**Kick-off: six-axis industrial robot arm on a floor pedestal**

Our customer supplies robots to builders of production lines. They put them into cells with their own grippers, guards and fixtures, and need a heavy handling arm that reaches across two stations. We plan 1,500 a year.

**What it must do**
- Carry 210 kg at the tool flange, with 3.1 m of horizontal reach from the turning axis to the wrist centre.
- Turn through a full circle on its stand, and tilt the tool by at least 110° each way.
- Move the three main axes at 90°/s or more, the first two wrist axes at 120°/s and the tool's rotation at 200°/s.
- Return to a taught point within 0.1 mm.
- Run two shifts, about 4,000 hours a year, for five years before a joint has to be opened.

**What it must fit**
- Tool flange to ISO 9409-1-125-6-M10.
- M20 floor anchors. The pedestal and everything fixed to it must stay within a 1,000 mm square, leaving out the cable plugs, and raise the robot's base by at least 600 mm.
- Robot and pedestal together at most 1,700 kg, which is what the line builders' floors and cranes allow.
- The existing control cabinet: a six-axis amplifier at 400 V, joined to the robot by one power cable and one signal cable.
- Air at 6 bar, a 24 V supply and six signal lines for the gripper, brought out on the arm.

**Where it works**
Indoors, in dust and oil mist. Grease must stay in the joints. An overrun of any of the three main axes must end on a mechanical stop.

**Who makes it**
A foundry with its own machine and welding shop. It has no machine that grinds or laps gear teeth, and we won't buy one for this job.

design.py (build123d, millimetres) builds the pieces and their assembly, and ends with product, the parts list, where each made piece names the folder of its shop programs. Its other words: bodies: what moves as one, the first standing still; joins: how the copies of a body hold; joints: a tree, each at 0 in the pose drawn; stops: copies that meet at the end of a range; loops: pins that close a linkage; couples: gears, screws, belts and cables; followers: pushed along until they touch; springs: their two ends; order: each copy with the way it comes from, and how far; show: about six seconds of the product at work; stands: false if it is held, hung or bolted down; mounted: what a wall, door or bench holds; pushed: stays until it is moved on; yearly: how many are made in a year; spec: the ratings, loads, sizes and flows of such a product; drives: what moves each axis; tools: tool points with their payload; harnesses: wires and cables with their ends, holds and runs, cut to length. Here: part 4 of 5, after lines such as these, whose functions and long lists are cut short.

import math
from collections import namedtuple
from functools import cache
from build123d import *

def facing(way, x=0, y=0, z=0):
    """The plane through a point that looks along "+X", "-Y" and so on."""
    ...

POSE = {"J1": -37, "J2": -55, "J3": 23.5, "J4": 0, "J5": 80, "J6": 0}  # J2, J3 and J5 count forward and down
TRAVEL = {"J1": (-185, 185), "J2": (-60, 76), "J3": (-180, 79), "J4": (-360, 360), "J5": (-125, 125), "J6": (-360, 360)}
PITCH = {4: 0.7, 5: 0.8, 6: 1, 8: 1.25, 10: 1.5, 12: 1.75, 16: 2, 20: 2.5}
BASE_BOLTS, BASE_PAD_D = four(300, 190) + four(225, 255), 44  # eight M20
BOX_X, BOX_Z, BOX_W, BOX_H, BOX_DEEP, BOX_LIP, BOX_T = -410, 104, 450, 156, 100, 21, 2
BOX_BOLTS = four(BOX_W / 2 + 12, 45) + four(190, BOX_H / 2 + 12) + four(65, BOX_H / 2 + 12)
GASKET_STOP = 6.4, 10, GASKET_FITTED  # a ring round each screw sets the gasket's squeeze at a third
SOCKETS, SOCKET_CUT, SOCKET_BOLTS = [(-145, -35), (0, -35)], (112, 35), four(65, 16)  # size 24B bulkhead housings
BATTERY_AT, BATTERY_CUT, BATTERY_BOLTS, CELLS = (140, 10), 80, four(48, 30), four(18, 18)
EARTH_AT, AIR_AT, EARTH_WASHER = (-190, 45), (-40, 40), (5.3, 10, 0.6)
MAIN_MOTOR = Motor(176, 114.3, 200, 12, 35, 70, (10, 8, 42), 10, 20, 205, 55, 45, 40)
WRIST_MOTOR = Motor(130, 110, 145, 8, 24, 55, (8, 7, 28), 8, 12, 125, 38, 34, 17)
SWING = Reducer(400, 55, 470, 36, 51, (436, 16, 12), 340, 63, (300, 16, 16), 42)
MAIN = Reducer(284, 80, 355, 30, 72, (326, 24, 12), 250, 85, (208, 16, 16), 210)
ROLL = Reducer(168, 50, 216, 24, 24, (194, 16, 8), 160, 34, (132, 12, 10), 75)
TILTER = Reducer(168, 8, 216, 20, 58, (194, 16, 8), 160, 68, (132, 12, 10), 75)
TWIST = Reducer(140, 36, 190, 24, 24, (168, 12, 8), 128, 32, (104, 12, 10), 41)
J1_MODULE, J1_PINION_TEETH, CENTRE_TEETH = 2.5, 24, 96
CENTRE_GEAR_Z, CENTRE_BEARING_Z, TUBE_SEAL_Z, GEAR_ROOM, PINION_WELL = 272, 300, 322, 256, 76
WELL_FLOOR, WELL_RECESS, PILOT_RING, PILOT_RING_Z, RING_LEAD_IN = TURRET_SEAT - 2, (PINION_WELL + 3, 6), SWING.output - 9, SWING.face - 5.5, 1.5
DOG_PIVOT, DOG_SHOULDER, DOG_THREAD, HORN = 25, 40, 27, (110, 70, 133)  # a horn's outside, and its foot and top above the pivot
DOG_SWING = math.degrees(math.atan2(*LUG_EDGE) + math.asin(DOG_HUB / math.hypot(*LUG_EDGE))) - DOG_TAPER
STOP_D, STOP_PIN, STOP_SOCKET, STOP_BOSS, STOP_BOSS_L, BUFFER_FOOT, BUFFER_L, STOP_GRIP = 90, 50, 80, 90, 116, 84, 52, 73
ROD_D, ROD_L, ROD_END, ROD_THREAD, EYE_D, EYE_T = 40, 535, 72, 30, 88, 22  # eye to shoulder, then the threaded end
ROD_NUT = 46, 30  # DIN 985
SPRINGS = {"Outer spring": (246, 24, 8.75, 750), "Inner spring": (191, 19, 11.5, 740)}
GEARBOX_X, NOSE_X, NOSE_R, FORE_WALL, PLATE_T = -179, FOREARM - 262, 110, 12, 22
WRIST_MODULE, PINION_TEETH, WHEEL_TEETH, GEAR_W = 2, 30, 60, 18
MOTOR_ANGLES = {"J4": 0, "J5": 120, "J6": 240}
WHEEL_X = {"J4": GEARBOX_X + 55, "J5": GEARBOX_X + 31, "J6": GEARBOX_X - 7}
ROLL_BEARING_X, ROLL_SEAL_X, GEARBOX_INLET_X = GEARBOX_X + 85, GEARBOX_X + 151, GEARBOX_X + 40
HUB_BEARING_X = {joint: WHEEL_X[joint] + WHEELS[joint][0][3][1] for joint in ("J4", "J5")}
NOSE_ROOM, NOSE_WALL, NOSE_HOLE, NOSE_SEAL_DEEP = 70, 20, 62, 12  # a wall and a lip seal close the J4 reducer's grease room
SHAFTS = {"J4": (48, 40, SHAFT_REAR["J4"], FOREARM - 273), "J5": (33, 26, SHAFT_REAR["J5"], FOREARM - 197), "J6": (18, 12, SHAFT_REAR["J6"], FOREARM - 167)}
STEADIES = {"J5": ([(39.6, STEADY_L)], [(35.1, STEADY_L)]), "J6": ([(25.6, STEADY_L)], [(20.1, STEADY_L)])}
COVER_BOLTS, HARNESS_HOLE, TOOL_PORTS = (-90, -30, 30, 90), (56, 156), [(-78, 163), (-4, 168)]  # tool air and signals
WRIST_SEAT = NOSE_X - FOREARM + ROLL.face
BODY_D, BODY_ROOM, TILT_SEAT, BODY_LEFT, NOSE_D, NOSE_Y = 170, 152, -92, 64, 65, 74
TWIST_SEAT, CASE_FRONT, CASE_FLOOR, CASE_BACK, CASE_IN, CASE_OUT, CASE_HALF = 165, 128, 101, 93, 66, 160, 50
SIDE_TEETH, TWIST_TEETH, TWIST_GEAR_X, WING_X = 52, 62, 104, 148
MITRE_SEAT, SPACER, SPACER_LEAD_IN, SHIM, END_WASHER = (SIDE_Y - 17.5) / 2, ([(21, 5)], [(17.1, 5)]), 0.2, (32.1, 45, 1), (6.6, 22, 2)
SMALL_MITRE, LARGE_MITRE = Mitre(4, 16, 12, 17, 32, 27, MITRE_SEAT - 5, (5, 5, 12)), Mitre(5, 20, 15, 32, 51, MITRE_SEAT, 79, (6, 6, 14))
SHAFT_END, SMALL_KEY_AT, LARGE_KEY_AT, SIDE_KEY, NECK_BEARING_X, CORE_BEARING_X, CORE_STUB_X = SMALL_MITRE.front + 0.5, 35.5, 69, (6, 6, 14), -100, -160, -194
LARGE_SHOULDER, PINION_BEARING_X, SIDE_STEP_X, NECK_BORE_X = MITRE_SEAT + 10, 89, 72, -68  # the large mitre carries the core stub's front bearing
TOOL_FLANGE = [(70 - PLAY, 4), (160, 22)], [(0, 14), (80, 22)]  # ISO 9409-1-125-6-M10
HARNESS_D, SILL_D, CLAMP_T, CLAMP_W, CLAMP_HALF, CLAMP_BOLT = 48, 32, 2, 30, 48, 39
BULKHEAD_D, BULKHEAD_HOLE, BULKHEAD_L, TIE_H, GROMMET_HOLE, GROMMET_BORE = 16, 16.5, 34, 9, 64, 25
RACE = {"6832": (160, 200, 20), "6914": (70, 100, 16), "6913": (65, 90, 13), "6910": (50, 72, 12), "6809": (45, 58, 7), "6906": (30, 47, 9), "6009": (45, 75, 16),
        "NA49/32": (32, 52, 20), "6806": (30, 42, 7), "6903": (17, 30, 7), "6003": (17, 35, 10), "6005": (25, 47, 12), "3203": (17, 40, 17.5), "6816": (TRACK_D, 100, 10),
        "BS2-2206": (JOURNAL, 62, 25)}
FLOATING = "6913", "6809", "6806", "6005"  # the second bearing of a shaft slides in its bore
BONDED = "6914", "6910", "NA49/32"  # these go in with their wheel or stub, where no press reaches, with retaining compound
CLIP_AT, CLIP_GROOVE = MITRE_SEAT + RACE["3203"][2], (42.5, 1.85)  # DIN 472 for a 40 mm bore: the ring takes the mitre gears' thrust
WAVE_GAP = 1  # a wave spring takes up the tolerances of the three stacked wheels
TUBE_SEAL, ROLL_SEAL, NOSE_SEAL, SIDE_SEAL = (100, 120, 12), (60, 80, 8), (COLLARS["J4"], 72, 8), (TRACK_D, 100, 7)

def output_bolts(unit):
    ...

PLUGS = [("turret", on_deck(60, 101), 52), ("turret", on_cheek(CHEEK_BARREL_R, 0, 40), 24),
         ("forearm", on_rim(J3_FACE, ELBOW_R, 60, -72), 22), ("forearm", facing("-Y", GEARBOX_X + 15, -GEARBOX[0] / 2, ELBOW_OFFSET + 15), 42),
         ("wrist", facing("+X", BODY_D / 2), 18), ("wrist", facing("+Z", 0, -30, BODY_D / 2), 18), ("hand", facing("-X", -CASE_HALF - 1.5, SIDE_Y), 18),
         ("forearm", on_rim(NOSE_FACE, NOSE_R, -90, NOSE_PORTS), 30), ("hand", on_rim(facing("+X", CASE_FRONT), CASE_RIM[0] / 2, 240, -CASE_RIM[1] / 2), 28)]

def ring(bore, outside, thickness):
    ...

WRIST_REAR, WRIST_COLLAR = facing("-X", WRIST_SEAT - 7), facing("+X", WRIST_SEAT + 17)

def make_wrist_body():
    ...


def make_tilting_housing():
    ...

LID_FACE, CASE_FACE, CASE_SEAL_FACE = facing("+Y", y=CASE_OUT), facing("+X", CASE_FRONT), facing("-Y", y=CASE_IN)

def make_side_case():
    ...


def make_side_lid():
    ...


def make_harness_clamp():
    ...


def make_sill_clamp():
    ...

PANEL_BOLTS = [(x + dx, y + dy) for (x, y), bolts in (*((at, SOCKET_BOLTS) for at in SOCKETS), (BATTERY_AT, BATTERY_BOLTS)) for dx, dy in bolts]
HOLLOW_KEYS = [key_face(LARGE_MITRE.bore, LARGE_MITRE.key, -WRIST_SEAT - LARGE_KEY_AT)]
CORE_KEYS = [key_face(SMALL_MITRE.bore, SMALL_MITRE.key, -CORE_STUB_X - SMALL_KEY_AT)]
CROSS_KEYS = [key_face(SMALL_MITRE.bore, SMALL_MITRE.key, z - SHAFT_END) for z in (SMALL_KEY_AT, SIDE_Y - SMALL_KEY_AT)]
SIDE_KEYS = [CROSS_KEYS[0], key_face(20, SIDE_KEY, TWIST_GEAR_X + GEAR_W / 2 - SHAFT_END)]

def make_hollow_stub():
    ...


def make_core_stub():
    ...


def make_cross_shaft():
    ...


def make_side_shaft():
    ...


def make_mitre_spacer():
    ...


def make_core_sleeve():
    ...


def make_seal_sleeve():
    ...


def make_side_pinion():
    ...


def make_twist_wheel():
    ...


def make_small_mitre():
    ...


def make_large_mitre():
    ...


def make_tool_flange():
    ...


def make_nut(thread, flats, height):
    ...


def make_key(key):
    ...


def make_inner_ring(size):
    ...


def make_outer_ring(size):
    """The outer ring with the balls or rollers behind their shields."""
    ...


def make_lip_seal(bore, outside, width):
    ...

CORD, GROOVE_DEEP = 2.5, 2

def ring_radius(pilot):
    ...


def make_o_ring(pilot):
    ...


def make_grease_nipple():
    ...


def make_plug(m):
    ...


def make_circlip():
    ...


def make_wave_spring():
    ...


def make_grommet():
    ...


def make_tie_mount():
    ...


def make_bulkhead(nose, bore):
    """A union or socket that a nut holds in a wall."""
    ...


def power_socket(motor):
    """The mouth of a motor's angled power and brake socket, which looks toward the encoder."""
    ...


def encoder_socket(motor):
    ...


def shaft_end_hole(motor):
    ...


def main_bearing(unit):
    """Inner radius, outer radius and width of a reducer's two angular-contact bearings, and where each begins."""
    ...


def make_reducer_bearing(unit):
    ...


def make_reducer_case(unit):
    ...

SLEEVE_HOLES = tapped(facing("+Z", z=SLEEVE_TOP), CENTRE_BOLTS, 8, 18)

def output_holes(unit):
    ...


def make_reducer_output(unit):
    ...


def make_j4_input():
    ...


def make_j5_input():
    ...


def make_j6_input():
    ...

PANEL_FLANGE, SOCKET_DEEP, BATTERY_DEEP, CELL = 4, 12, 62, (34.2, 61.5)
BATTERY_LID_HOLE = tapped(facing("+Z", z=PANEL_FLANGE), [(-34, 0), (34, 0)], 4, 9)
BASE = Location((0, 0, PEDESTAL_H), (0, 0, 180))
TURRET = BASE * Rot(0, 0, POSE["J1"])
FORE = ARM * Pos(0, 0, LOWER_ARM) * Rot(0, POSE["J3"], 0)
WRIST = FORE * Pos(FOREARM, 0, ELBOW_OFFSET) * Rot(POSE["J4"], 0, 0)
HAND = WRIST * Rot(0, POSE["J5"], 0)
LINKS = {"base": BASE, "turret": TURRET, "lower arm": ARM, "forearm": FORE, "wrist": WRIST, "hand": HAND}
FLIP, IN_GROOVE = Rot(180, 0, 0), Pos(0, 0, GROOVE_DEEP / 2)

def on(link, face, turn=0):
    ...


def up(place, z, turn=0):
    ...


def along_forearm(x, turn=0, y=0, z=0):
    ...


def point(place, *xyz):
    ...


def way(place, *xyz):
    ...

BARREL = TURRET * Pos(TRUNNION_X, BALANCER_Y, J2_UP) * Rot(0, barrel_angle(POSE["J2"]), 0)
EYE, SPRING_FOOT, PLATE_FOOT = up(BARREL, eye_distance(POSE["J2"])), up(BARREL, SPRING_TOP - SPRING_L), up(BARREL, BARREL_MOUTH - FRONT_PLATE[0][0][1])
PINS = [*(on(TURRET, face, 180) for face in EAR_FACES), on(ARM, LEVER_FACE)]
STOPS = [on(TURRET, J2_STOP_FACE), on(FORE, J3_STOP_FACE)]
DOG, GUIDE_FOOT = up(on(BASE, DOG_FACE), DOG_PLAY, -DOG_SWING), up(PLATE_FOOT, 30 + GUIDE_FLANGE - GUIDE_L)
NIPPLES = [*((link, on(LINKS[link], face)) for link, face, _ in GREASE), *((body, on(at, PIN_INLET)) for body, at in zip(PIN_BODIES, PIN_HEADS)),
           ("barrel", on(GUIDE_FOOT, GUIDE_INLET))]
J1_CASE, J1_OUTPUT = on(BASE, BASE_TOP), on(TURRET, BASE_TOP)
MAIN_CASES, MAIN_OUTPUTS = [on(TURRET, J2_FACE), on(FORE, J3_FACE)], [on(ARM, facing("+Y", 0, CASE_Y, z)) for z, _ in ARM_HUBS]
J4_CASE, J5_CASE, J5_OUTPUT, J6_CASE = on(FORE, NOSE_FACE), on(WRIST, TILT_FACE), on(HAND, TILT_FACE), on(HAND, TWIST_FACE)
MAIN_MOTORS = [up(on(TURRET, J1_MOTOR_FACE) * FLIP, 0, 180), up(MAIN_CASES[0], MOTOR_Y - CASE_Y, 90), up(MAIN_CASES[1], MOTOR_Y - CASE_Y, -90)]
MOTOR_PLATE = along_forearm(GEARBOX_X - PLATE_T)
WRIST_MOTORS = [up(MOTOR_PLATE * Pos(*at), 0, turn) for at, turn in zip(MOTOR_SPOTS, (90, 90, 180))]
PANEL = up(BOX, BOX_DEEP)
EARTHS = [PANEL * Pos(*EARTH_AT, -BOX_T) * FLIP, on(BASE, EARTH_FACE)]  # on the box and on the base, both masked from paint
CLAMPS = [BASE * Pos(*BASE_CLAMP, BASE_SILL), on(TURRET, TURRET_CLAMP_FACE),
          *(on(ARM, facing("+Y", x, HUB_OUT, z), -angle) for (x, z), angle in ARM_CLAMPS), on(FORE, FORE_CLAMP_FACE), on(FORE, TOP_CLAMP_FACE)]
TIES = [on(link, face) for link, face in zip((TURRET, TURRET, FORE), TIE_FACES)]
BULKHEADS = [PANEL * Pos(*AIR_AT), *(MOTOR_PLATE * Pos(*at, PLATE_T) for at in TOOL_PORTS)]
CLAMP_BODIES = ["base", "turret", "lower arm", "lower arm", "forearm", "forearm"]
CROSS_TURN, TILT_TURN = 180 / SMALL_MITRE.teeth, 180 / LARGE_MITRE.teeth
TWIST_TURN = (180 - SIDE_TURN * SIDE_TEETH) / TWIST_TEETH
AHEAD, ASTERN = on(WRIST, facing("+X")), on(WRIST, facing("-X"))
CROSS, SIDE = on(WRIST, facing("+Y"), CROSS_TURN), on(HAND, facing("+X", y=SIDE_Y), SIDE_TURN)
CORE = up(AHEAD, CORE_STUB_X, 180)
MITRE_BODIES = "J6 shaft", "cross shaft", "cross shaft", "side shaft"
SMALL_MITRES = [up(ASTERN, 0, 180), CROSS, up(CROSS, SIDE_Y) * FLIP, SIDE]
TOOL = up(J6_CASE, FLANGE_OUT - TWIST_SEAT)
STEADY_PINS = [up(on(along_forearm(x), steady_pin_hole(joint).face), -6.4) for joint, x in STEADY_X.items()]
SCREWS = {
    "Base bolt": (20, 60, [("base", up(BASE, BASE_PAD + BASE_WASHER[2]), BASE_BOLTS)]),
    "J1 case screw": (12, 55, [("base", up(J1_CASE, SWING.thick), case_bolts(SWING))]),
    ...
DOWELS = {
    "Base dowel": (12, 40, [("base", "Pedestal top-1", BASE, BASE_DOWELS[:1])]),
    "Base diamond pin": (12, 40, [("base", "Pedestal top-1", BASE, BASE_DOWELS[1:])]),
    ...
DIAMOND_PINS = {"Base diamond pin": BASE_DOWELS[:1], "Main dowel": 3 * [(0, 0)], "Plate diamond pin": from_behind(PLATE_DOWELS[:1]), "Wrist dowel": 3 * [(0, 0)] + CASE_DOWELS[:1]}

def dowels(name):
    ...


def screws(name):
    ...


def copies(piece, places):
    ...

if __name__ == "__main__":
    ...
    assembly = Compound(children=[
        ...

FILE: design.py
        along_forearm(WHEEL_X["J6"]) * make_outer_ring("6806"),  # Plate bearing outer-1
        along_forearm(WHEEL_X["J6"] - WAVE_GAP) * make_wave_spring(),  # Wave spring-1
        along_forearm(ROLL_SEAL_X + ROLL_SEAL[2]) * FLIP * make_lip_seal(*ROLL_SEAL),  # Gearbox seal-1
        up(J4_CASE, -NOSE_ROOM - NOSE_SEAL_DEEP) * make_lip_seal(*NOSE_SEAL),  # Nose seal-1
        J4_CASE * make_reducer_case(ROLL),  # J4 reducer case-1
        *copies(make_reducer_bearing(ROLL), [up(J4_CASE, z) for z in main_bearing(ROLL)[3]]),  # J4 reducer bearing
        J4_CASE * make_reducer_output(ROLL),  # J4 reducer output-1
        J4_CASE * make_j4_input(),  # J4 reducer input-1
        J4_CASE * IN_GROOVE * make_o_ring(ROLL.spigot),  # J4 reducer O-ring-1
        J5_CASE * make_reducer_case(TILTER),  # J5 reducer case-1
        *copies(make_reducer_bearing(TILTER), [up(J5_CASE, z) for z in main_bearing(TILTER)[3]]),  # J5 reducer bearing
        J5_OUTPUT * make_reducer_output(TILTER),  # J5 reducer output-1
        up(J5_CASE, 0, TILT_TURN) * make_j5_input(),  # J5 reducer input-1
        J5_CASE * IN_GROOVE * make_o_ring(TILTER.spigot),  # J5 reducer O-ring-1
        J6_CASE * make_reducer_case(TWIST),  # J6 reducer case-1
        *copies(make_reducer_bearing(TWIST), [up(J6_CASE, z) for z in main_bearing(TWIST)[3]]),  # J6 reducer bearing
        J6_CASE * make_reducer_output(TWIST),  # J6 reducer output-1
        up(J6_CASE, 0, TWIST_TURN) * make_j6_input(),  # J6 reducer input-1
        J6_CASE * IN_GROOVE * make_o_ring(TWIST.spigot),  # J6 reducer O-ring-1
        WRIST * make_wrist_body(),  # Wrist body-1
        up(AHEAD, WRIST_SEAT) * make_hollow_stub(),  # Hollow stub-1
        CORE * make_core_stub(),  # Core stub-1
        up(ASTERN, LARGE_SHOULDER) * make_core_sleeve(),  # Core sleeve-1
        up(CROSS, SHAFT_END) * make_cross_shaft(),  # Cross shaft-1
        up(SIDE, SHAFT_END) * make_side_shaft(),  # Side shaft-1
        *copies(make_large_mitre(), [ASTERN, on(WRIST, facing("-Y"), TILT_TURN)]),  # Large mitre
        *copies(make_small_mitre(), SMALL_MITRES),  # Small mitre
        *copies(make_mitre_spacer(), [up(at, SMALL_MITRE.back) for at in (ASTERN, CROSS, SIDE)]),  # Mitre spacer
        up(ASTERN, LARGE_MITRE.back) * ring(*SHIM),  # Mitre shim-1
        *copies(ring(*END_WASHER), [up(at, SMALL_MITRE.front) * FLIP for at in SMALL_MITRES]),  # End washer
        on(up(AHEAD, WRIST_SEAT), HOLLOW_KEYS[0]) * make_key(LARGE_MITRE.key),  # Large key-1
        *copies(make_key(SMALL_MITRE.key), [on(CORE, CORE_KEYS[0]), *(on(up(CROSS, SHAFT_END), face) for face in CROSS_KEYS),
                                            on(up(SIDE, SHAFT_END), SIDE_KEYS[0])]),  # Small key
        on(up(SIDE, SHAFT_END), SIDE_KEYS[1]) * make_key(SIDE_KEY),  # Side key-1
        up(AHEAD, WRIST_SEAT) * make_inner_ring("6009"),  # Stub rear bearing inner-1
        up(AHEAD, WRIST_SEAT) * make_outer_ring("6009"),  # Stub rear bearing outer-1
        up(AHEAD, NECK_BEARING_X) * make_inner_ring("NA49/32"),  # Stub front bearing inner-1
        up(AHEAD, NECK_BEARING_X) * make_outer_ring("NA49/32"),  # Stub front bearing outer-1
        up(AHEAD, CORE_BEARING_X) * make_inner_ring("6903"),  # Core rear bearing inner-1
        up(AHEAD, CORE_BEARING_X) * make_outer_ring("6903"),  # Core rear bearing outer-1
        up(ASTERN, MITRE_SEAT) * make_inner_ring("6003"),  # Core front bearing inner-1
        up(ASTERN, MITRE_SEAT) * make_outer_ring("6003"),  # Core front bearing outer-1
        up(CROSS, MITRE_SEAT) * make_inner_ring("3203"),  # Cross bearing inner-1
        up(CROSS, MITRE_SEAT) * make_outer_ring("3203"),  # Cross bearing outer-1
        up(SIDE, MITRE_SEAT) * make_inner_ring("3203"),  # Side bearing inner-1
        up(SIDE, MITRE_SEAT) * make_outer_ring("3203"),  # Side bearing outer-1
        up(SIDE, PINION_BEARING_X) * make_inner_ring("6005"),  # Pinion bearing inner-1
        up(SIDE, PINION_BEARING_X) * make_outer_ring("6005"),  # Pinion bearing outer-1
        *copies(make_circlip(), [up(at, CLIP_AT) for at in (CROSS, SIDE)]),  # Circlip
        up(CROSS, BODY_LEFT) * make_seal_sleeve(),  # Seal sleeve-1
        up(CROSS, CASE_IN) * make_lip_seal(*SIDE_SEAL),  # Side seal-1
        up(CROSS, CASE_IN + SIDE_SEAL[2]) * make_inner_ring("6816"),  # Hand bearing inner-1
        up(CROSS, CASE_IN + SIDE_SEAL[2]) * make_outer_ring("6816"),  # Hand bearing outer-1
        HAND * make_tilting_housing(),  # Tilting housing-1
        HAND * make_side_case(),  # Side case-1
        on(HAND, LID_FACE) * make_side_lid(),  # Side lid-1
        up(SIDE, TWIST_GEAR_X) * make_side_pinion(),  # Side pinion-1
        up(J6_CASE, TWIST_GEAR_X - TWIST_SEAT, TWIST_TURN) * make_twist_wheel(),  # Twist wheel-1
        up(TOOL, -TOOL_FLANGE[0][-1][1]) * make_tool_flange(),  # Tool flange-1
        CLAMPS[0] * make_sill_clamp(),  # Sill clamp-1
        *copies(make_harness_clamp(), CLAMPS[1:]),  # Harness clamp
        *copies(make_grease_nipple(), [at for _, at in NIPPLES]),  # Grease nipple
        *copies(make_plug(8), [up(on(LINKS[link], face), -0.2) for link, face, _ in PLUGS]),  # Grease plug
        MOTOR_PLATE * Pos(*HARNESS_HOLE) * make_grommet(),  # Grommet-1
        *copies(make_tie_mount(), TIES),  # Tie mount
        *copies(make_bulkhead(14, 8), BULKHEADS[:2]),  # Air union
        BULKHEADS[2] * make_bulkhead(12, 9),  # Tool socket-1
        *copies(make_nut(BULKHEAD_D, 24, 8), [up(at, -wall) * FLIP for at, wall in zip(BULKHEADS, (BOX_T, PLATE_T, PLATE_T))]),  # Bulkhead nut
        *dowels("Base dowel"),  # Base dowel
        *dowels("Base diamond pin"),  # Base diamond pin
        *dowels("Main dowel"),  # Main dowel
        *dowels("Plate dowel"),  # Plate dowel
        *dowels("Plate diamond pin"),  # Plate diamond pin
        *dowels("Case dowel"),  # Case dowel
        *dowels("Wrist dowel"),  # Wrist dowel
        *screws("Base bolt"),  # Base bolt
        *screws("J1 case screw"),  # J1 case screw
        *screws("Turret screw"),  # Turret screw
        *screws("Guard screw"),  # Guard screw
        *screws("Centre gear screw"),  # Centre gear screw
        *screws("J1 pinion screw"),  # J1 pinion screw
        *screws("Main motor screw"),  # Main motor screw
        *screws("Main case screw"),  # Main case screw
        *screws("Input screw"),  # Input screw
        *screws("Arm screw"),  # Arm screw
        *screws("Stop screw"),  # Stop screw
        *screws("Pin screw"),  # Pin screw
        *screws("Barrel screw"),  # Barrel screw
        *screws("Guide screw"),  # Guide screw
        *screws("Cap screw"),  # Cap screw
        *screws("Plate screw"),  # Plate screw
        *screws("Wrist motor screw"),  # Wrist motor screw
        *screws("Pinion screw"),  # Pinion screw
        *screws("J4 case screw"),  # J4 case screw
        *screws("Wrist screw"),  # Wrist screw
        *screws("J5 case screw"),  # J5 case screw
        *screws("Cheek screw"),  # Cheek screw
        *screws("Side case screw"),  # Side case screw
        *screws("Rim screw"),  # Rim screw
        *screws("End screw"),  # End screw
        *screws("Lid screw"),  # Lid screw
        *screws("J6 case screw"),  # J6 case screw
        *screws("Flange screw"),  # Flange screw
        *screws("Cover screw"),  # Cover screw
        *screws("Clamp screw"),  # Clamp screw
        *screws("Box screw"),  # Box screw
        *screws("Panel screw"),  # Panel screw
        *copies(make_nut(4, 7, 5), [PANEL * Pos(*at, -BOX_T) * FLIP for at in PANEL_BOLTS]),  # Panel nut
        *screws("Battery lid screw"),  # Battery lid screw
        *screws("Earth screw"),  # Earth screw
        *copies(ring(*EARTH_WASHER), EARTHS),  # Earth washer
        PANEL * Pos(*EARTH_AT) * make_nut(5, 8, 4.7),  # Earth nut-1
    ])


# ---------------------------------------------------------------- the product

def names(*pieces):
    """Copy names: "Pin" is Pin-1, ("Pin", 2, 3) is Pin-2 and Pin-3."""
    return [f"{p}-1" if isinstance(p, str) else f"{p[0]}-{k}" for p in pieces for k in ([1] if isinstance(p, str) else p[1:])]


def screw_names(name, *rows):
    """The copies of a screw or dowel at some of its places, or at all."""
    row_of = [k for k, row in enumerate((SCREWS | DOWELS)[name][2]) for _ in row[-1]]
    return [f"{name}-{n + 1}" for n, k in enumerate(row_of) if k in rows or not rows]


def threads(*rows):
    return [{"male": False, "d": row.thread, "pitch": PITCH[row.thread], "from": point(row.face.location, *p, 0), "to": point(row.face.location, *p, -row.thread_depth)}
            for row in rows for p in row.points]


def stud(d, pitch, length):
    return [{"male": True, "d": d, "pitch": pitch, "from": [0, 0, 0], "to": [0, 0, -length]}]


YELLOW, GREY, BLACK = "#e6c619 paint", "#3c3d3f paint", "#1b1c1f paint"
IRON, GEAR_STEEL, SHAFT_STEEL = "ductile iron", "case-hardening steel 16MnCr5", "alloy steel 42CrMo4"

MADE = [
    ("mild steel S235", BLACK, ["Pedestal foot", "Pedestal leg", "Pedestal beam"]), ("structural steel S355", BLACK, ["Pedestal top", "Stop dog"]),
    ("foam", "black rubber", ["Box gasket"]),  # closed-cell EPDM
    (IRON, GREY, ["Base"]), ("steel DC01", GREY, ["Connector box", "Sill clamp"]),
    (IRON, YELLOW, ["Turret", "Lower arm", "Barrel", "Wrist body", "Tilting housing"]),
    ("aluminium A356", YELLOW, ["Forearm", "Side case"]), ("aluminium 6061-T6", YELLOW, ["Motor plate", "Side lid"]),
    ("steel DC01", YELLOW, ["Cover shell", "Cover end", "Harness clamp"]), ("mild steel S235", YELLOW, ["Barrel cap"]),
    ("structural steel S355", YELLOW, ["Front plate", "Stop post"]), ("structural steel S355", "blackened steel", ["Spring disc", "Guard tube"]),
    (GEAR_STEEL, "steel", ["Centre gear", "J1 pinion", "J4 pinion", "J5 pinion", "J6 pinion", "J4 wheel", "J5 wheel", "J6 wheel", "Large mitre", "Small mitre",
                           "Side pinion", "Twist wheel", "Seal sleeve"]),
    (GEAR_STEEL, "steel", ["J4 spline end", "J5 spline end", "J6 spline end"]), ("structural steel S355", "steel", ["J4 tube", "J5 tube", "J6 tube", "Core sleeve"]),
    (SHAFT_STEEL, "steel", ["Hollow stub", "Core stub", "Cross shaft", "Side shaft", "Mitre spacer"]),
    (GEAR_STEEL, "blackened steel", ["Balancer pin"]), (SHAFT_STEEL, "blackened steel", ["Tool flange"]), (SHAFT_STEEL, "chrome", ["Balancer rod"]),
    ("phosphor bronze", "bronze", ["Rod guide", "Thrust washer"]), ("acetal (POM)", "white plastic", ["J5 steady", "J6 steady"]),
    ("spring steel", "blackened steel", list(SPRINGS))]
pieces = {name: {"folder": name.lower().replace(" ", "_"), "material": material, "finish": finish} for material, finish, group in MADE for name in group}
pieces |= {name: {"bought": f"ISO4762 M{thread}x{length}", "finish": "blackened steel"} for name, (thread, length, _) in SCREWS.items()}
for name, (d, length, _) in DOWELS.items():
    diamond = {"bought": f"diamond locating pin {d} x {length}, straight, hardened and ground, p6 shank", "finish": "steel", "material": "bearing steel 100Cr6"}
    pieces[name] = diamond if name in DIAMOND_PINS else {"bought": f"ISO2338 {d}x{length}"}


def o_ring(pilot):
    return {"bought": f"ORING {2 * ring_radius(pilot) - CORD:g}x{CORD}", "material": "rubber NBR"}


for name, motor, rating, kilos in (("Main motor", MAIN_MOTOR, "5.5 kW, 40 N m at stall, 100 N m peak,", (20, 7, 4.5, 0.5)), ("Wrist motor", WRIST_MOTOR, "2.5 kW, 12 N m at stall, 32 N m peak,", (6, 2.2, 1.5, 0.3))):
    unit = f"AC servo motor {motor.square} mm 400 V {rating} 4000 rpm with 90 V spring brake, absolute encoder and shaft seal"
    for part, finish, kg in zip(("stator", "rotor", "brake", "encoder"), (BLACK, "steel", BLACK, "#c0281e plastic"), kilos):
        pieces[f"{name} {part}"] = {"bought": unit, "finish": finish, "grams": 1000 * kg}
    pieces[f"{name} rotor"]["threads"], pieces[f"{name} O-ring"] = threads(shaft_end_hole(motor)), o_ring(motor.pilot)
for name, unit, kind, paint, kilos in (("J1", SWING, "hollow cycloidal reducer 3900 N m", "blackened steel", (39, 1.3, 56, 4.5)),
                                       ("Main", MAIN, "cycloidal reducer 7000 N m", YELLOW, (24, 0.8, 51, 3)),
                                       ("J4", ROLL, "hollow cycloidal reducer 1400 N m", "blackened steel", (4, 0.27, 10, 0.9)),
                                       ("J5", TILTER, "cycloidal reducer 1400 N m", YELLOW, (3.5, 0.27, 10, 1.2)),
                                       ("J6", TWIST, "cycloidal reducer 750 N m", "blackened steel", (3.2, 0.18, 6, 0.4))):
    sold_as = f"{kind} {unit.ratio}:1, {unit.flange} mm, with main bearings, seal and input gear"
    for part, kg in zip(("case", "bearing", "output", "input"), kilos):
        pieces[f"{name} reducer {part}"] = {"bought": sold_as, "finish": {"case": paint, "output": "blackened steel"}.get(part, "steel"), "material": "steel", "grams": 1000 * kg}
    pieces[f"{name} reducer output"]["threads"], pieces[f"{name} reducer O-ring"] = threads(output_holes(unit)), o_ring(unit.spigot)
pieces["J1 reducer input"]["threads"], pieces["J1 pilot O-ring"] = threads(SLEEVE_HOLES), o_ring(PILOT_RING)

# Bearings: size, then for each copy the shaft and the housing that carry its rings
BEARINGS = {"Centre": ("6832", [("Centre gear-1", "Turret-1")]),
            "J4 wheel": ("6914", [("J4 wheel-1", "Forearm-1")]), "J4 hub": ("6913", [("J4 wheel-1", "Forearm-1")]),
            "J5 wheel": ("6910", [("J5 wheel-1", "J4 wheel-1")]), "J5 hub": ("6809", [("J5 wheel-1", "J4 wheel-1")]),
            "J6 wheel": ("6906", [("J6 wheel-1", "J5 wheel-1")]), "Plate": ("6806", [("J6 wheel-1", "Motor plate-1")]),
            "Stub rear": ("6009", [("Hollow stub-1", "Wrist body-1")]), "Stub front": ("NA49/32", [("Hollow stub-1", "Wrist body-1")]),
            "Core rear": ("6903", [("Core stub-1", "Hollow stub-1")]), "Core front": ("6003", [("Core stub-1", "Large mitre-1")]),
            "Cross": ("3203", [("Cross shaft-1", "Wrist body-1")]), "Side": ("3203", [("Side shaft-1", "Side case-1")]),
            "Pinion": ("6005", [("Side shaft-1", "Side case-1")]), "Hand": ("6816", [("Seal sleeve-1", "Side case-1")]),
            "Pin": ("BS2-2206", [("Balancer pin-1", "Barrel-1"), ("Balancer pin-2", "Barrel-1"), ("Balancer pin-3", "Balancer rod-1")])}
RINGS = [(f"{name} bearing {race}-{k + 1}", host) for name, (_, seats) in BEARINGS.items() for k, pair in enumerate(seats) for race, host in zip(("inner", "outer"), pair)]
SLIDING_RINGS = names("Core front bearing inner", "Hand bearing inner", ("Pin bearing inner", 1, 2, 3),
                      *(f"{name} bearing outer" for name, (size, _) in BEARINGS.items() if size in FLOATING + BONDED))  # the others are pressed
for name, (size, _) in BEARINGS.items():
    kind = {"3203": "double-row angular-contact ball", "NA49/32": "needle roller", "BS2-2206": "sealed spherical roller",
            **dict.fromkeys(("6832", "6005", "6914", "6913", "6816"), "ball")}.get(size, "sealed ball")
    play = "CN" if name[:2] in HUB_BEARING_X else "C3"
    for race in ("inner", "outer"):
        pieces[f"{name} bearing {race}"] = {"bought": "{} bearing {} {} ({} x {} x {})".format(kind, size, play, *RACE[size]), "finish": "steel", "material": "bearing steel 100Cr6"}
for name, size in (("Tube seal", TUBE_SEAL), ("Gearbox seal", ROLL_SEAL), ("Nose seal", NOSE_SEAL), ("Side seal", SIDE_SEAL)):
    pieces[name] = {"bought": "radial shaft seal DIN 3760 {} x {} x {}".format(*size), "finish": "black rubber", "material": "rubber NBR"}
for name, key in (("Large key", LARGE_MITRE.key), ("Small key", SMALL_MITRE.key), ("Side key", SIDE_KEY)):
    pieces[name] = {"bought": "parallel key DIN 6885 A {} x {} x {}".format(*key), "finish": "steel", "material": "steel C45"}
BATTERY_CASE = "panel battery case for four D cells, with contact lid and resettable 0.5 A fuse"
pieces |= {
    "Rod nut": {"bought": "self-locking hexagon nut DIN 985 M30 x 2 class 10", "finish": "zinc steel", "material": "steel",
                "threads": [{"male": False, "d": ROD_THREAD, "pitch": 2, "from": [0, 0, 0], "to": [0, 0, ROD_NUT[1]]}]},
    "Dog screw": {"bought": "shoulder screw ISO 7379 25 x 40, M20", "finish": "blackened steel", "material": "steel", "threads": stud(20, PITCH[20], DOG_THREAD)},
    "Base washer": {"bought": "ISO7089 M20", "finish": "blackened steel"}, "Tunnel plug": {"bought": "ISO4026 M16x16"},
    "End washer": {"bought": "washer DIN 440 6.6 x 22 x 2", "finish": "steel", "material": "steel"},
    "Earth washer": {"bought": "serrated washer DIN 6798 A 5.3", "finish": "zinc steel", "material": "steel"},
    "Gasket stop": {"bought": "spacer ring {} x {} x {}".format(*GASKET_STOP), "finish": "zinc steel", "material": "steel"},
    "Mitre shim": {"bought": "shim washer DIN 988 32 x 45 x 1", "finish": "steel", "material": "steel"},
    "Rod wiper": {"bought": "rod wiper 40 x 50 x 5, metal-cased", "finish": "black rubber", "material": "rubber NBR"},
    "Cover strip": {"bought": "self-adhesive EPDM sponge strip 20 x 2", "finish": "black rubber", "material": "foam"},
    "Grease nipple": {"bought": "grease nipple DIN 71412 A M6", "finish": "zinc steel", "material": "steel", "threads": stud(6, 1, 5.5)},
    "Tie mount": {"bought": "cable tie mount with M6 stud", "finish": "black plastic", "material": "PA6", "threads": stud(6, 1, 7)},
    "Air union": {"bought": "bulkhead push-in union for 8 mm hose, M16 x 1.5", "finish": "nickel", "material": "brass C360", "threads": stud(BULKHEAD_D, 1.5, BULKHEAD_L)},
    "Tool socket": {"bought": "panel socket M12 8-pole, M16 x 1.5", "finish": "nickel", "material": "brass C360", "threads": stud(BULKHEAD_D, 1.5, BULKHEAD_L)},
    "Bulkhead nut": {"bought": "ISO4035 M16x1.5"}, "Earth nut": {"bought": "ISO4032 M5"}, "Panel nut": {"bought": "ISO10511 M4"},
    "Grease plug": {"bought": "ISO4026 M8x8"}, "Steady pin": {"bought": "ISO2338 3x6"},
    "Circlip": {"bought": "circlip DIN 472 40 x 1.75", "finish": "blackened steel", "material": "spring steel", "flexible": True},
    "Wave spring": {"bought": "bearing preload wave washer 41.5 x 35, free height 2.5", "finish": "steel", "material": "spring steel"},
    "Grommet": {"bought": "split cable grommet for a 64 mm hole and a 25 mm bundle", "finish": "black rubber", "material": "rubber NBR"},
    "Stop buffer": {"bought": f"polyurethane buffer sleeve 92 Shore A, {STOP_D} x 48.5 x {BUFFER_L}", "finish": "#d4b62c rubber", "material": "TPU"},
    "Socket": {"bought": "heavy-duty bulkhead socket size 24B, modular, 690 V 40 A", "finish": "grey paint", "material": "aluminium A380", "grams": 190},
    "Battery case": {"bought": BATTERY_CASE, "finish": "black plastic", "material": "ABS", "threads": threads(BATTERY_LID_HOLE)},
    "Battery lid": {"bought": BATTERY_CASE, "finish": "black plastic", "material": "ABS"},
    "Cell": {"bought": "alkaline cell D (LR20) 1.5 V", "finish": "steel", "grams": 140}}


def motor_case(size, k):
    return names(*((f"{size} motor {part}", k) for part in ("stator", "brake", "encoder")))


def reducer_case(name, k=1):
    return names((f"{name} reducer case", k), (f"{name} reducer bearing", 2 * k - 1, 2 * k))


def shaft(joint):
    return names(f"{joint} wheel", f"{joint} tube", (f"{joint} spline end", 1, 2))


bodies = {
    "base": names("Pedestal foot", "Base"),
    "turret": names("Turret", "J1 reducer output", "J1 pilot O-ring", "Guard tube", "Tube seal", ("Main motor O-ring", 1, 2), "Main reducer O-ring", "Stop post", "Stop buffer",
                    ("Balancer pin", 1, 2)) + motor_case("Main", 1) + motor_case("Main", 2) + reducer_case("Main"),
    "lower arm": names("Lower arm", ("Main reducer output", 1, 2), ("Balancer pin", 3)),
    "forearm": names("Forearm", "Motor plate", ("Cover shell", 1, 2), "Cover end", "Gearbox seal", "Nose seal", ("Main motor O-ring", 3), ("Main reducer O-ring", 2), ("Stop post", 2),
                     ("Stop buffer", 2), "Cover strip", ("Wrist motor O-ring", 1, 2, 3), "J4 reducer O-ring") + motor_case("Main", 3) + reducer_case("Main", 2) + reducer_case("J4")
    + [copy for k in (1, 2, 3) for copy in motor_case("Wrist", k)],
    "wrist": names("Wrist body", "Seal sleeve", "J4 reducer output", "J5 reducer O-ring") + reducer_case("J5"),
    "hand": names("Tilting housing", "Side case", "Side lid", "Side seal", "J5 reducer output", "J6 reducer O-ring") + reducer_case("J6"),
    "flange": names("Tool flange", "J6 reducer output"),
    "barrel": names("Barrel", "Barrel cap", "Front plate", "Rod guide", "Rod wiper", *SPRINGS),
    "dog": names("Stop dog"),
    "rod": names("Balancer rod", "Spring disc", "Rod nut"),
    "centre gear": names("Centre gear", "J1 reducer input"),
    "J1 rotor": names("Main motor rotor", "J1 pinion"),
    "J2 rotor": names(("Main motor rotor", 2), ("Main reducer input", 1)),
    "J3 rotor": names(("Main motor rotor", 3), ("Main reducer input", 2)),
    **{f"{joint} rotor": names(("Wrist motor rotor", k + 1), f"{joint} pinion") for k, joint in enumerate(MOTOR_ANGLES)},
    "J4 shaft": shaft("J4") + names("J4 reducer input"),
    "J5 shaft": shaft("J5") + names("J5 steady", "Hollow stub", "Large mitre", "Large key", "Mitre shim"),
    "J6 shaft": shaft("J6") + names("J6 steady", "Core stub", "Core sleeve", "Small mitre", "Small key", "Mitre spacer"),
    "J5 input": names("J5 reducer input", ("Large mitre", 2)),
    "cross shaft": names("Cross shaft", ("Small mitre", 2, 3), ("Small key", 2, 3), ("Mitre spacer", 2)),
    "side shaft": names("Side shaft", ("Small mitre", 4), ("Small key", 4), ("Mitre spacer", 3), "Side key", "Side pinion"),
    "J6 input": names("J6 reducer input", "Twist wheel")}
for name, (_, _, rows) in (SCREWS | DOWELS).items():
    for k, row in enumerate(rows):
        bodies[row[0]] += screw_names(name, k)
for piece, links in (("Harness clamp", CLAMP_BODIES[1:]), ("Tie mount", ("turret", "turret", "forearm")), ("Air union", ("base", "forearm")), ("Tool socket", ("forearm",)),
                     ("Bulkhead nut", ("base", "forearm", "forearm")), ("Grease nipple", [body for body, _ in NIPPLES]),
                     ("Grease plug", [link for link, *_ in PLUGS]), ("Circlip", ("wrist", "hand")), ("Steady pin", ("J5 shaft", "J6 shaft")),
                     ("Thrust washer", ("barrel", "barrel")), ("Wave spring", ("forearm",)), ("Grommet", ("forearm",)), ("End washer", MITRE_BODIES)):
    for k, link in enumerate(links):
        bodies[link].append(f"{piece}-{k + 1}")
for race, host in RINGS:
    next(members for members in bodies.values() if host in members).append(race)

BEAM_LEGS = [(1, 2), (1, 4), (3, 4), (2, 3)]
joins = [[race, host, "press"] for race, host in RINGS if race not in SLIDING_RINGS] + [[*names(a, b), "press"] for a, b in (
    ("Tube seal", "Turret"), ("Gearbox seal", "Forearm"), ("Nose seal", "Forearm"), ("Side seal", "Side case"), ("Seal sleeve", "Wrist body"), ("Rod wiper", "Rod guide"),
    ("Steady pin", "J5 tube"), (("Steady pin", 2), "J6 tube"), ("Grommet", "Motor plate"), *((("Stop buffer", k), ("Stop post", k)) for k in (1, 2)),
    (("Large mitre", 2), "J5 reducer input"), ("Side pinion", "Side shaft"), ("Twist wheel", "J6 reducer input"), ("Spring disc", "Balancer rod"))]
joins += [[copy, row[1], "press"] for name, (_, _, rows) in DOWELS.items() for k, row in enumerate(rows) for copy in screw_names(name, k)]
joins += [[*names(a, b), "glue"] for a, b in (
    ("Cover strip", "Motor plate"), ("Large mitre", "Hollow stub"), ("Small mitre", "Core stub"), ("Core front bearing inner", "Core stub"),
    ("J4 wheel bearing outer", "Forearm"), ("J5 wheel bearing outer", "J4 wheel"), ("Stub front bearing outer", "Wrist body"),
    (("Small mitre", 2), "Cross shaft"), (("Small mitre", 3), "Cross shaft"), (("Small mitre", 4), "Side shaft"))]
joins += [[f"Thrust washer-{k}", "Barrel-1", "glue"] for k in (1, 2)]  # retaining compound; once the pins are in, the ears keep them on
# MAG fillets on the pedestal, TIG seams on the cover, TIG fillets on the drive tubes, which are then straightened to 0.1 mm
joins += [[*names(a, b), "weld"] for a, b in (
    *((("Pedestal leg", k), plate) for k in (1, 2, 3, 4) for plate in ("Pedestal foot", "Pedestal top")),
    *((("Pedestal beam", k + 1), other) for k, legs in enumerate(BEAM_LEGS) for other in (*(("Pedestal leg", leg) for leg in legs), "Pedestal top")),
    ("Cover shell", ("Cover shell", 2)), ("Cover shell", "Cover end"), (("Cover shell", 2), "Cover end"),
    *(((f"{joint} spline end", k), f"{joint} tube") for joint in SHAFTS for k in (1, 2)))]


def hinge(name, parent, place, child=None):
    """A hinge about a place's Z."""
    joint = {"name": name, "type": "hinge", "on": parent, "moves": child or name, "at": point(place), "axis": way(place)}
    return joint | ({"range": [end - POSE[name] for end in TRAVEL[name]]} if name in TRAVEL else {})


def couple(follower, driver, ratio, *between):
    return {"follows": follower, "drive": driver, "ratio": ratio, "between": names(*between)}


def reduction(follower, joint, ratio, name, k=1):
    return couple(follower, joint, ratio, (f"{name} reducer input", k), (f"{name} reducer output", k)) | {"unit": True}


# J1 meets its dog, and J2 and J3 their buffers, one degree past their ranges
joints = [
    hinge("J1", "base", J1_CASE, "turret"), hinge("J2", "turret", MAIN_CASES[0], "lower arm"), hinge("J3", "lower arm", MAIN_CASES[1], "forearm"),
    hinge("J4", "forearm", J4_CASE, "wrist"), hinge("J5", "wrist", J5_CASE * FLIP, "hand"), hinge("J6", "hand", J6_CASE, "flange"),
    hinge("barrel", "turret", PINS[0]), {"name": "rod", "type": "slide", "on": "barrel", "moves": "rod", "at": point(PLATE_FOOT), "axis": way(BARREL)},
    hinge("centre gear", "turret", up(TURRET, CENTRE_BEARING_Z)), hinge("J1 rotor", "turret", MAIN_MOTORS[0] * FLIP),
    hinge("J2 rotor", "turret", MAIN_MOTORS[1]), hinge("J3 rotor", "forearm", MAIN_MOTORS[2]),
    *(hinge(f"{joint} rotor", "forearm", at) for joint, at in zip(MOTOR_ANGLES, WRIST_MOTORS)),
    hinge("J4 shaft", "forearm", along_forearm(ROLL_BEARING_X)), hinge("J5 shaft", "wrist", up(AHEAD, WRIST_SEAT)), hinge("J6 shaft", "wrist", up(AHEAD, CORE_BEARING_X)),
    hinge("J5 input", "wrist", J5_CASE), hinge("cross shaft", "wrist", up(CROSS, MITRE_SEAT)), hinge("side shaft", "hand", up(SIDE, MITRE_SEAT)),
    hinge("J6 input", "hand", J6_CASE), hinge("dog", "base", DOG) | {"range": [0, 2 * DOG_SWING]}]
# The wrist is coupled: the J5 motor also turns with J4, and the J6 motor and cross shaft with J5, the motor with J4 too; each couple names one driver
WRIST_STAGE = -WHEEL_TEETH / PINION_TEETH
couples = [
    reduction("centre gear", "J1", SWING.ratio, "J1"), couple("J1 rotor", "centre gear", -CENTRE_TEETH / J1_PINION_TEETH, "J1 pinion", "Centre gear"),
    reduction("J2 rotor", "J2", MAIN.ratio, "Main"), reduction("J3 rotor", "J3", -MAIN.ratio, "Main", 2),
    reduction("J4 shaft", "J4", ROLL.ratio, "J4"), reduction("J5 input", "J5", -TILTER.ratio, "J5"), reduction("J6 input", "J6", TWIST.ratio, "J6"),
    couple("J5 shaft", "J5 input", 1, ("Large mitre", 1, 2)), couple("side shaft", "J6 input", -TWIST_TEETH / SIDE_TEETH, "Side pinion", "Twist wheel"),
    couple("cross shaft", "side shaft", 1, ("Small mitre", 3, 4)), couple("J6 shaft", "cross shaft", 1, ("Small mitre", 1, 2)),
    *(couple(f"{joint} rotor", f"{joint} shaft", WRIST_STAGE, f"{joint} pinion", f"{joint} wheel") for joint in MOTOR_ANGLES)]
# Ratings are the reducers', for their life at speed. Through 168, 210, 210, 150, 150 and 98 to 1 the motors give 5400, 7100, 7100, 1480, 1440 and 910 N m without end.
# With the full payload at its worst place J3 holds 5800 N m, and J2 about 7000 beside the balancer, which takes up to 5600; the brakes take over at rest.
drives = [{"joint": joint, "by": names((f"{size} motor stator", k), (f"{size} motor rotor", k)), "rated": rated, "peak": peak, "speed": speed, "brake": True, **more}
          for joint, size, k, rated, peak, speed, more in (
              ("J1", "Main", 1, 3900, 9800, 120, {}), ("J2", "Main", 2, 7000, 17500, 105, {}), ("J3", "Main", 3, 7000, 17500, 110, {}),
              ("J4", "Wrist", 1, 1400, 3400, 140, {}), ("J5", "Wrist", 2, 1400, 3400, 140, {"with": "J4"}), ("J6", "Wrist", 3, 750, 1800, 220, {"with": "J5"}))]


def put(what, place=Location(), travel=60):
    """A step in which copies come in against a place's Z, or along it if the travel is negative."""
    return {"put": [what] if isinstance(what, str) else what, "from": way(place, 0, 0, travel), "travel": abs(travel)}


def slid_in(what, place, *moves):
    return {"put": what, "path": [[b - a for a, b in zip(point(place), point(place, *move))] for move in moves]}


def fasten(name, *rows):
    _, length, places = (SCREWS | DOWELS)[name]
    return [put(screw_names(name, k), places[k][-2], length + 2) for k in rows or range(len(places))]


def group(name, first, *steps):
    return {"group": name, "steps": [{"put": first}, *steps]}


def bearing(name, k=1):
    return names((f"{name} bearing inner", k), (f"{name} bearing outer", k))


def whole_motor(size, k):
    return motor_case(size, k) + names((f"{size} motor rotor", k))


def whole_reducer(name, k=1):
    return reducer_case(name, k) + names((f"{name} reducer output", k), (f"{name} reducer input", k))


def pinned_reducer(name, k, pin, row, place, travel):
    """A reducer's pin is pressed in on the bench, with the output's back on the anvil; then the reducer goes in."""
    label = f"{name} reducer {k}"
    return [group(label, whole_reducer(name, k), *fasten(pin, row)), put(f"@{label}", place, travel)]


def main_drive(k):
    """The reducer, motor and stop of J2 (k = 1) or J3 (k = 2)."""
    case, stop = MAIN_CASES[k - 1], STOPS[k - 1]
    return [put(f"Main reducer O-ring-{k}", case, 30), *pinned_reducer("Main", k, "Main dowel", k, case, 240), *fasten("Main case screw", k - 1),
            put(f"Main motor O-ring-{k + 1}", case, -30), put(whole_motor("Main", k + 1), case, -90), *fasten("Main motor screw", k), *fasten("Input screw", k - 1),
            group(f"stop {k}", [f"Stop post-{k}"], put(f"Stop buffer-{k}", stop, -145)), put(f"@stop {k}", stop, 90), *fasten("Stop screw", k - 1)]


def wrist_drive(joint, k):
    return [put(f"Wrist motor O-ring-{k}", AHEAD, -30),
            group(f"{joint} motor", whole_motor("Wrist", k), put(f"{joint} pinion-1", AHEAD), *fasten("Pinion screw", k - 1)),
            put(f"@{joint} motor", AHEAD, -220), *fasten("Wrist motor screw", k - 1)]


def long_shaft(joint):
    steady = [step for k, name in enumerate(STEADIES) if name == joint for step in (put(f"{joint} steady-1", AHEAD, 940), put(f"Steady pin-{k + 1}", STEADY_PINS[k], 10))]
    return [group(f"{joint} drive shaft", names(f"{joint} tube"), put(f"{joint} spline end-1", AHEAD, -30), *steady, put(f"{joint} spline end-2", AHEAD, 30)),
            put(f"@{joint} drive shaft", AHEAD, 1800)]


CLAMP_NAMES = names("Sill clamp", ("Harness clamp", 1, 2, 3, 4, 5))
NIPPLE_STEPS = [put(f"Grease nipple-{k + 1}", at, 30) for k, (_, at) in enumerate(NIPPLES)]
PLUG_STEPS = [put(f"Grease plug-{k + 1}", on(LINKS[link], face), 12) for k, (link, face, _) in enumerate(PLUGS)]
TIE_STEPS = [put(f"Tie mount-{k + 1}", at, 12) for k, at in enumerate(TIES)]
LEFT, RIGHT, TOOLWARD = CROSS, J5_CASE, J6_CASE
order = [
    {"put": names("Pedestal foot")}, put(names(("Pedestal leg", 1, 2, 3, 4))), put(names(("Pedestal beam", 1, 2, 3, 4)), travel=160), put("Pedestal top-1"),
    group("turret", names("Turret"), put("Tube seal-1", travel=-90), put(bearing("Centre"), travel=-80), NIPPLE_STEPS[0], PLUG_STEPS[0]),
    *fasten("Base dowel"), *fasten("Base diamond pin"),
    put("Base-1"), put(names(("Base washer", *range(1, len(BASE_BOLTS) + 1)))), *fasten("Base bolt"), put("Stop dog-1", DOG), put("Dog screw-1", DOG, 70),
    put("J1 reducer O-ring-1"), *pinned_reducer("J1", 1, "Main dowel", 0, BASE, 80), *fasten("J1 case screw"), put("Centre gear-1"),
    *fasten("Centre gear screw"), put("J1 pilot O-ring-1"), put("@turret", travel=100), *fasten("Turret screw"), put("Guard tube-1", travel=-520), *fasten("Guard screw"),
    group("J1 motor", whole_motor("Main", 1), put("J1 pinion-1", travel=-80), *fasten("J1 pinion screw")),
    put("Main motor O-ring-1"), put("@J1 motor", travel=450), *fasten("Main motor screw", 0),
    *main_drive(1), *TIE_STEPS[:2], put("Box gasket-1", PANEL), put(names(("Gasket stop", *range(1, len(BOX_BOLTS) + 1))), PANEL),
    put("Earth washer-2", PANEL), *fasten("Earth screw", 1),
    *(put(CLAMP_NAMES[k], CLAMPS[k], 55) for k in (0, 1)), *fasten("Clamp screw", 0, 1), put(names(("Tunnel plug", 1, 2)), travel=20),
    put("Lower arm-1", MAIN_CASES[0], 28), *fasten("Arm screw", 0),
    group("balancer", names("Front plate"), put("Rod guide-1", BARREL, 90), *fasten("Guide screw"), put("Rod wiper-1", BARREL), NIPPLE_STEPS[-1],
          put("Balancer rod-1", BARREL, 400), put(bearing("Pin", 3), PINS[2]),
          put(names(*SPRINGS), BARREL, -420), put("Spring disc-1", BARREL, -80), put("Rod nut-1", BARREL, -40), put("Barrel-1", BARREL, -420), *fasten("Barrel screw"),
          *(put(piece, PINS[k], 30) for k in (0, 1) for piece in (bearing("Pin", k + 1), f"Thrust washer-{k + 1}"))),
    put("@balancer", BARREL, -700), *(put(f"Balancer pin-{k + 1}", at, 75) for k, at in enumerate(PINS)), *fasten("Pin screw", 0, 1),
    slid_in(screw_names("Pin screw", 2), TURRET, (0, 40, 0), (120, 0, -70), (300, 0, 0)),
    put("Barrel cap-1", BARREL, -30), *fasten("Cap screw"),
    group("forearm", names("Forearm"), *main_drive(2)), put("@forearm", MAIN_CASES[1], -80), *fasten("Arm screw", 1),
    *(group(f"{joint} wheel", names(f"{joint} wheel"), put(bearing(f"{joint} wheel"), AHEAD, 90), put(bearing(f"{joint} hub"), AHEAD)) for joint in HUB_BEARING_X),
    put("Gearbox seal-1", AHEAD, -170), put("@J4 wheel", AHEAD, -180), put("@J5 wheel", AHEAD, -120),
    put(bearing("J6 wheel"), AHEAD, -60), put("J6 wheel-1", AHEAD, -60), put(bearing("Plate"), AHEAD, -30),
    put("Wave spring-1", AHEAD, -20), *fasten("Plate dowel"), *fasten("Plate diamond pin"), put("Motor plate-1", AHEAD, -40), *fasten("Plate screw"),
    put(names(("Air union", 2), "Tool socket"), AHEAD, 40), put(names(("Bulkhead nut", 2, 3)), AHEAD, -20),
    *long_shaft("J4"), put("Nose seal-1", AHEAD, 90), put("J4 reducer O-ring-1", AHEAD), *pinned_reducer("J4", 1, "Wrist dowel", 0, AHEAD, 70), *fasten("J4 case screw"),
    *long_shaft("J5"), *long_shaft("J6"),
    *(step for k, joint in enumerate(MOTOR_ANGLES) for step in wrist_drive(joint, k + 1)),
    group("stubs", names("Hollow stub"), put(bearing("Core rear"), ASTERN, 90), put("Core stub-1", ASTERN, 210), put("Core sleeve-1", AHEAD, 130),
          put(bearing("Stub front"), AHEAD, 80), put("Mitre shim-1", AHEAD), put(bearing("Stub rear"), ASTERN), put("Large key-1", LEFT, 20)),
    group("large mitre", names("Large mitre"), put(bearing("Core front"), AHEAD)),
    group("cross shaft", names("Cross shaft"), put(bearing("Cross"), RIGHT), put("Mitre spacer-2", RIGHT), put(names(("Small key", 2, 3)), on(CROSS, CROSS_KEYS[0]), 20)),
    group("side shaft", names("Side shaft"), put(bearing("Side"), TOOLWARD, -50), put("Mitre spacer-3", TOOLWARD, -40), put("Small key-4", on(SIDE, SIDE_KEYS[0]), 20)),
    group("side case", names("Side case"), put(bearing("Hand"), RIGHT, 30), put("Side seal-1", RIGHT, 20), put("@side shaft", TOOLWARD, 110),
          put("Circlip-2", TOOLWARD, 70), put(bearing("Pinion"), TOOLWARD),
          slid_in(names("Side key"), SIDE, (10, 0, 0), (0, 0, 40)), put("Side pinion-1", TOOLWARD), slid_in(names(("Small mitre", 4)), HAND, (-18, 0, 0), (0, 100, 0)),
          *(slid_in([f"End {part}-4"], HAND, (-24, 0, 0), (0, 100, 0)) for part in ("washer", "screw")), PLUG_STEPS[6], PLUG_STEPS[8]),
    group("J5 reducer", whole_reducer("J5"), put("Large mitre-2", LEFT), *fasten("Wrist dowel", 1)),
    group("J6 reducer", whole_reducer("J6"), put("Twist wheel-1", TOOLWARD, -40), *fasten("Wrist dowel", 2)),
    # The large mitre waits with its hub in the neck's bore, and the second small one is held through the J5 opening, while their shafts slide in
    group("wrist", names("Wrist body"), put("Seal sleeve-1", LEFT, 20), slid_in(["@large mitre"], WRIST, (9, 0, 0), (0, -160, 0)), put("@stubs", ASTERN, 220),
          slid_in(names("Mitre spacer"), WRIST, (25, 0, 0), (0, -140, 0)), slid_in(names("Small key"), WRIST, (0, -5, 0), (25, 0, 0), (0, -140, 0)),
          *(slid_in(names(piece), WRIST, (20, 0, 0), (0, -140, 0)) for piece in ("Small mitre", "End washer", "End screw")),
          slid_in(names(("Small mitre", 2)), WRIST, (20, 0, 0), (0, -150, 0)), put("@cross shaft", LEFT), put("Circlip-1", LEFT, 30),
          put("End washer-2", RIGHT, 130), *fasten("End screw", 1), put("Small mitre-3", LEFT), put("End washer-3", LEFT), *fasten("End screw", 2), *PLUG_STEPS[4:6],
          put("J5 reducer O-ring-1", RIGHT), put("@J5 reducer", RIGHT, 70), *fasten("J5 case screw"), put("Tilting housing-1", RIGHT, 360), *fasten("Cheek screw"),
          put("@side case", LEFT, 280), *fasten("Case dowel"), *fasten("Wrist dowel", 3), *fasten("Side case screw"), *fasten("Rim screw"),
          put("Side lid-1", LEFT), *fasten("Lid screw"),
          put("J6 reducer O-ring-1", TOOLWARD), put("@J6 reducer", TOOLWARD, 70), *fasten("J6 case screw"), put("Tool flange-1", TOOLWARD), *fasten("Flange screw")),
    put("@wrist", AHEAD, 80),
    *(slid_in([copy], on(WRIST, WRIST_COLLAR), (0, 0, 37), (x, y, 0)) for copy, (x, y) in zip(screw_names("Wrist screw"), output_bolts(ROLL))),
    *NIPPLE_STEPS[1:-1], *PLUG_STEPS[1:4], PLUG_STEPS[7], TIE_STEPS[2],
    group("connector box", names("Connector box"), put(names(("Socket", 1, 2), "Battery case", "Air union"), PANEL, 80), *fasten("Panel screw"),
          put(names("Bulkhead nut", "Earth washer", ("Panel nut", *range(1, len(PANEL_BOLTS) + 1))), PANEL, -70), *fasten("Earth screw", 0), put("Earth nut-1", PANEL, 15)),
    put("@connector box", PANEL), *fasten("Box screw"), put(names(("Cell", 1, 2, 3, 4)), PANEL, 70), put("Battery lid-1", PANEL), *fasten("Battery lid screw"),
    *(put(CLAMP_NAMES[k], CLAMPS[k], 60) for k in (2, 3, 4, 5)), *fasten("Clamp screw", 2, 3, 4, 5),
    put("Grommet-1", AHEAD, -25), put("Cover strip-1", AHEAD, -250),
    group("motor cover", names("Cover end"), put("Cover shell-1", AHEAD), put("Cover shell-2", AHEAD, 240)), put("@motor cover", AHEAD, -250), *fasten("Cover screw")]


# ---------------------------------------------------------------- wiring
# The cabinet, with amplifier, axis card, stop board and contactors, is left out; its two cables plug into the base. The arm has no board outside its encoders.
# Rail      source                         load                                            way
# 400 V AC  six-axis amplifier             J1 18 A, J2 and J3 24 A, J4 to J6 7.5 A          power socket, loose 6, 10 and 1.5 mm2 cores, M40 and M17 plugs
# 90 V DC   the stop board's brake output  six spring brakes, 0.4 A each                    power socket, a 0.5 mm2 pair with each motor's cores
# 5 V DC    axis card                      six encoders, 0.3 A each, on a serial pair       signal socket, screened twisted pairs, M12 plugs
# 6 V DC    four D cells in the base       the encoders' turn counters                      two splices, and a link crimped in with each encoder's core
# 24 V DC   the cabinet's I/O supply       the tool's valves and switches, 1 A              signal socket, screened cable, tool socket at the elbow
# Air       the shop's line, 6 bar         the tool                                         a union in the base, 8 mm hose, a union at the elbow
# The two-channel stop chain opens the contactors ahead of the amplifier and the brake output: the drives lose power and all brakes close.
# The motors are wound for 1.65 N m/A: at 3850 rpm, J3's top speed, their back-EMF is 384 V. The screens end on the sockets' housings.

def spot(place, at=(0, 0, 0), along=(1, 0, 0), **words):
    return {"at": point(place, *at), "along": way(place, *along), **words}


def end(host, by, place, **words):
    return {"on": host, "by": by, "at": point(place), "out": way(place), "row": way(place, 1, 0, 0), **words}


def behind_panel(at, depth):
    return PANEL * Pos(*at, -depth) * FLIP


def led(place, *points):
    return [point(place, *p) for p in points]


def bight(y, z):
    """The slack in the base. It hangs in a U under J1, so that the twist has half a metre along the axis."""
    return led(BASE, (-215, y / 2, z / 4), (-110, y, z), (-20, y, z / 4))


MOTOR_CORES = [(6, 18)] + 2 * [(10, 24)] + 3 * [(1.5, 7.5)]  # mm2, and amps at the drive's rated torque
ANGLED_PLUGS = {"J1": way(TURRET, -3, -4, 0), "J2": way(TURRET, -1, 0, -2), "J3": way(FORE, -1, 0, 0), "J5 encoder": way(MOTOR_PLATE, 1, 0, 0)}
SPLICES = {"plus": (70, 45), "minus": (30, 45)}
ends = {"power": end("Connector box-1", "heavy-duty 38", behind_panel(SOCKETS[0], SOCKET_DEEP), drawn="Socket-1", amps=40),
        "signal": end("Connector box-1", "heavy-duty 44", behind_panel(SOCKETS[1], SOCKET_DEEP), drawn="Socket-2", amps=10),
        "battery": end("Battery case-1", "spade 4.8", behind_panel(BATTERY_AT, BATTERY_DEEP), pitch=20),
        "box earth": end("Earth screw-1", "ring M5", on(EARTHS[0], facing("+X", z=EARTH_WASHER[2])), row=way(EARTHS[0])),
        "frame earth": end("Earth screw-2", "ring M5", on(EARTHS[1], facing("-X", z=EARTH_WASHER[2])), row=way(EARTHS[1])),
        **{name: spot(PANEL, (*at, -70), by="splice") for name, at in SPLICES.items()},
        "air in": end("Air union-1", "fitting", up(BULKHEADS[0], -BULKHEAD_L) * FLIP), "air out": end("Air union-2", "fitting", up(BULKHEADS[1], -BULKHEAD_L) * FLIP),
        "tool": end("Motor plate-1", "M12 8", up(BULKHEADS[2], -BULKHEAD_L) * FLIP, drawn="Tool socket-1", fitted_in_place=True)}
wires = [["PE", "power.37", "frame earth.1", "6 mm2 flex green-yellow"], ["PE", "power.38", "box earth.1", "6 mm2 flex green-yellow"],
         ["+6V", "battery.1", "plus.1", "0.5 mm2 red", 0.01], ["0V backup", "battery.2", "minus.1", "0.5 mm2 black", 0.01]]
TOOL_CORES = [("+24V", "white"), ("0V tool", "brown"), ("RO1", "green"), ("RO2", "yellow"), ("RI1", "grey"), ("RI2", "pink"), ("RI3", "blue"), ("Hand broken", "red")]
ENCODER_CORES = [("+5V", "red 0.5 mm2"), ("0V", "blue 0.5 mm2"), ("{} data+", "white"), ("{} data-", "brown"), ("+6V", "pink"), ("0V backup", "grey")]
cables = [{"kind": "PU hose", "d": 8, "from": "air in", "to": "air out"},
          {"kind": "8x0.25 screened robot cable", "d": 6.8, "from": "signal", "to": "tool",
           "cores": [[net, str(37 + n), str(n + 1), colour, 1 if n < 2 else 0.2] for n, (net, colour) in enumerate(TOOL_CORES)]}]

for k, (joint, place) in enumerate(zip(POSE, MAIN_MOTORS + WRIST_MOTORS)):
    (size, motor), (mm2, amps) = ("Main", MAIN_MOTOR) if k < 3 else ("Wrist", WRIST_MOTOR), MOTOR_CORES[k]
    ends[joint] = end(f"{size} motor stator-{k % 3 + 1}", f"M{motor.plug} 6", on(place, power_socket(motor)), keyed=f"axis label {joint}, cut to reach")
    ends[f"{joint} encoder"] = end(f"{size} motor encoder-{k % 3 + 1}", "M12 8", on(place, encoder_socket(motor)), row=way(place), keyed=f"axis label {joint}, cut to reach")
    cores = [[net.format(joint), str(6 * k + n + 1), str(n + 1), colour, load] for n, (net, colour, load) in enumerate((
        ("{} U", "brown", amps), ("{} V", "black", amps), ("PE", "green-yellow", 0), ("{} brake+", "red", 0.4), ("{} brake-", "blue", 0.4), ("{} W", "grey", amps)))]
    # Jacketed motor cables would not bear J1's twist. Their fine-stranded cores lie loose in the braid, and bear 600 degrees a metre
    wires += [[net, f"power.{a}", f"{joint}.{b}", f"{mm2} mm2 flex 600 V {colour}", load] for net, a, b, colour, load in (*cores[:3], cores[5])]
    cables.append({"kind": "2x0.5 robot cable", "d": 5, "from": "power", "to": joint, "cores": cores[3:5]})
    wires += [["+6V", "plus.1", f"signal.{6 * k + 5}", "0.25 mm2 red", 0.01], ["0V backup", "minus.1", f"signal.{6 * k + 6}", "0.25 mm2 black", 0.01]]
    cables.append({"kind": "4x0.25 + 2x0.5 screened twisted-pair robot cable", "d": 6.4, "from": "signal", "to": f"{joint} encoder",
                   "cores": [[net.format(joint), str(6 * k + n + 1), str(n + 1), colour, 0.3 if n < 2 else 0.01] for n, (net, colour) in enumerate(ENCODER_CORES)]})
for name, leaving in ANGLED_PLUGS.items():
    ends[name]["exit"] = leaving

holds = {name: spot(at, (0, 0, (SILL_D if name == "sill" else HARNESS_D) / 2), by=clamp)
         for name, clamp, at in zip(("sill", "turret", "shoulder", "elbow", "side", "top"), CLAMP_NAMES, CLAMPS)}
holds |= {name: spot(at, (0, 0, TIE_H + 11), tie=f"Tie mount-{k + 1}") for k, (name, at) in enumerate(zip(("deck", "cheek", "flank"), TIES))}
holds["grommet"], holds["cover"] = (spot(MOTOR_PLATE, (*HARNESS_HOLE, z), (0, 0, -1), **by) for z, by in ((2, {"by": "Grommet-1"}), (-30, {})))
braided = [
    ["power", 290, "sill"], ["signal", 260, "sill"],
    ["sill", 1120, *bight(10, -70), *led(TURRET, (0, 8, 130), (2, 18, 360), (22, 90, 432), (50, 180, 435)), "turret"],
    ["sill", 1040, *bight(-15, -55), *led(TURRET, (-16, -18, 130), (-14, -10, 390), (-55, -40, 450), (-105, -75, 405)), "deck"],
    ["sill", 1000, *bight(-45, -85), *led(TURRET, (16, -18, 130), (14, -18, 370), (50, -55, 440)), "cheek"],
    ["cover", 215, "J4"], ["cover", 240, "J5"], ["cover", 415, "J6"]]
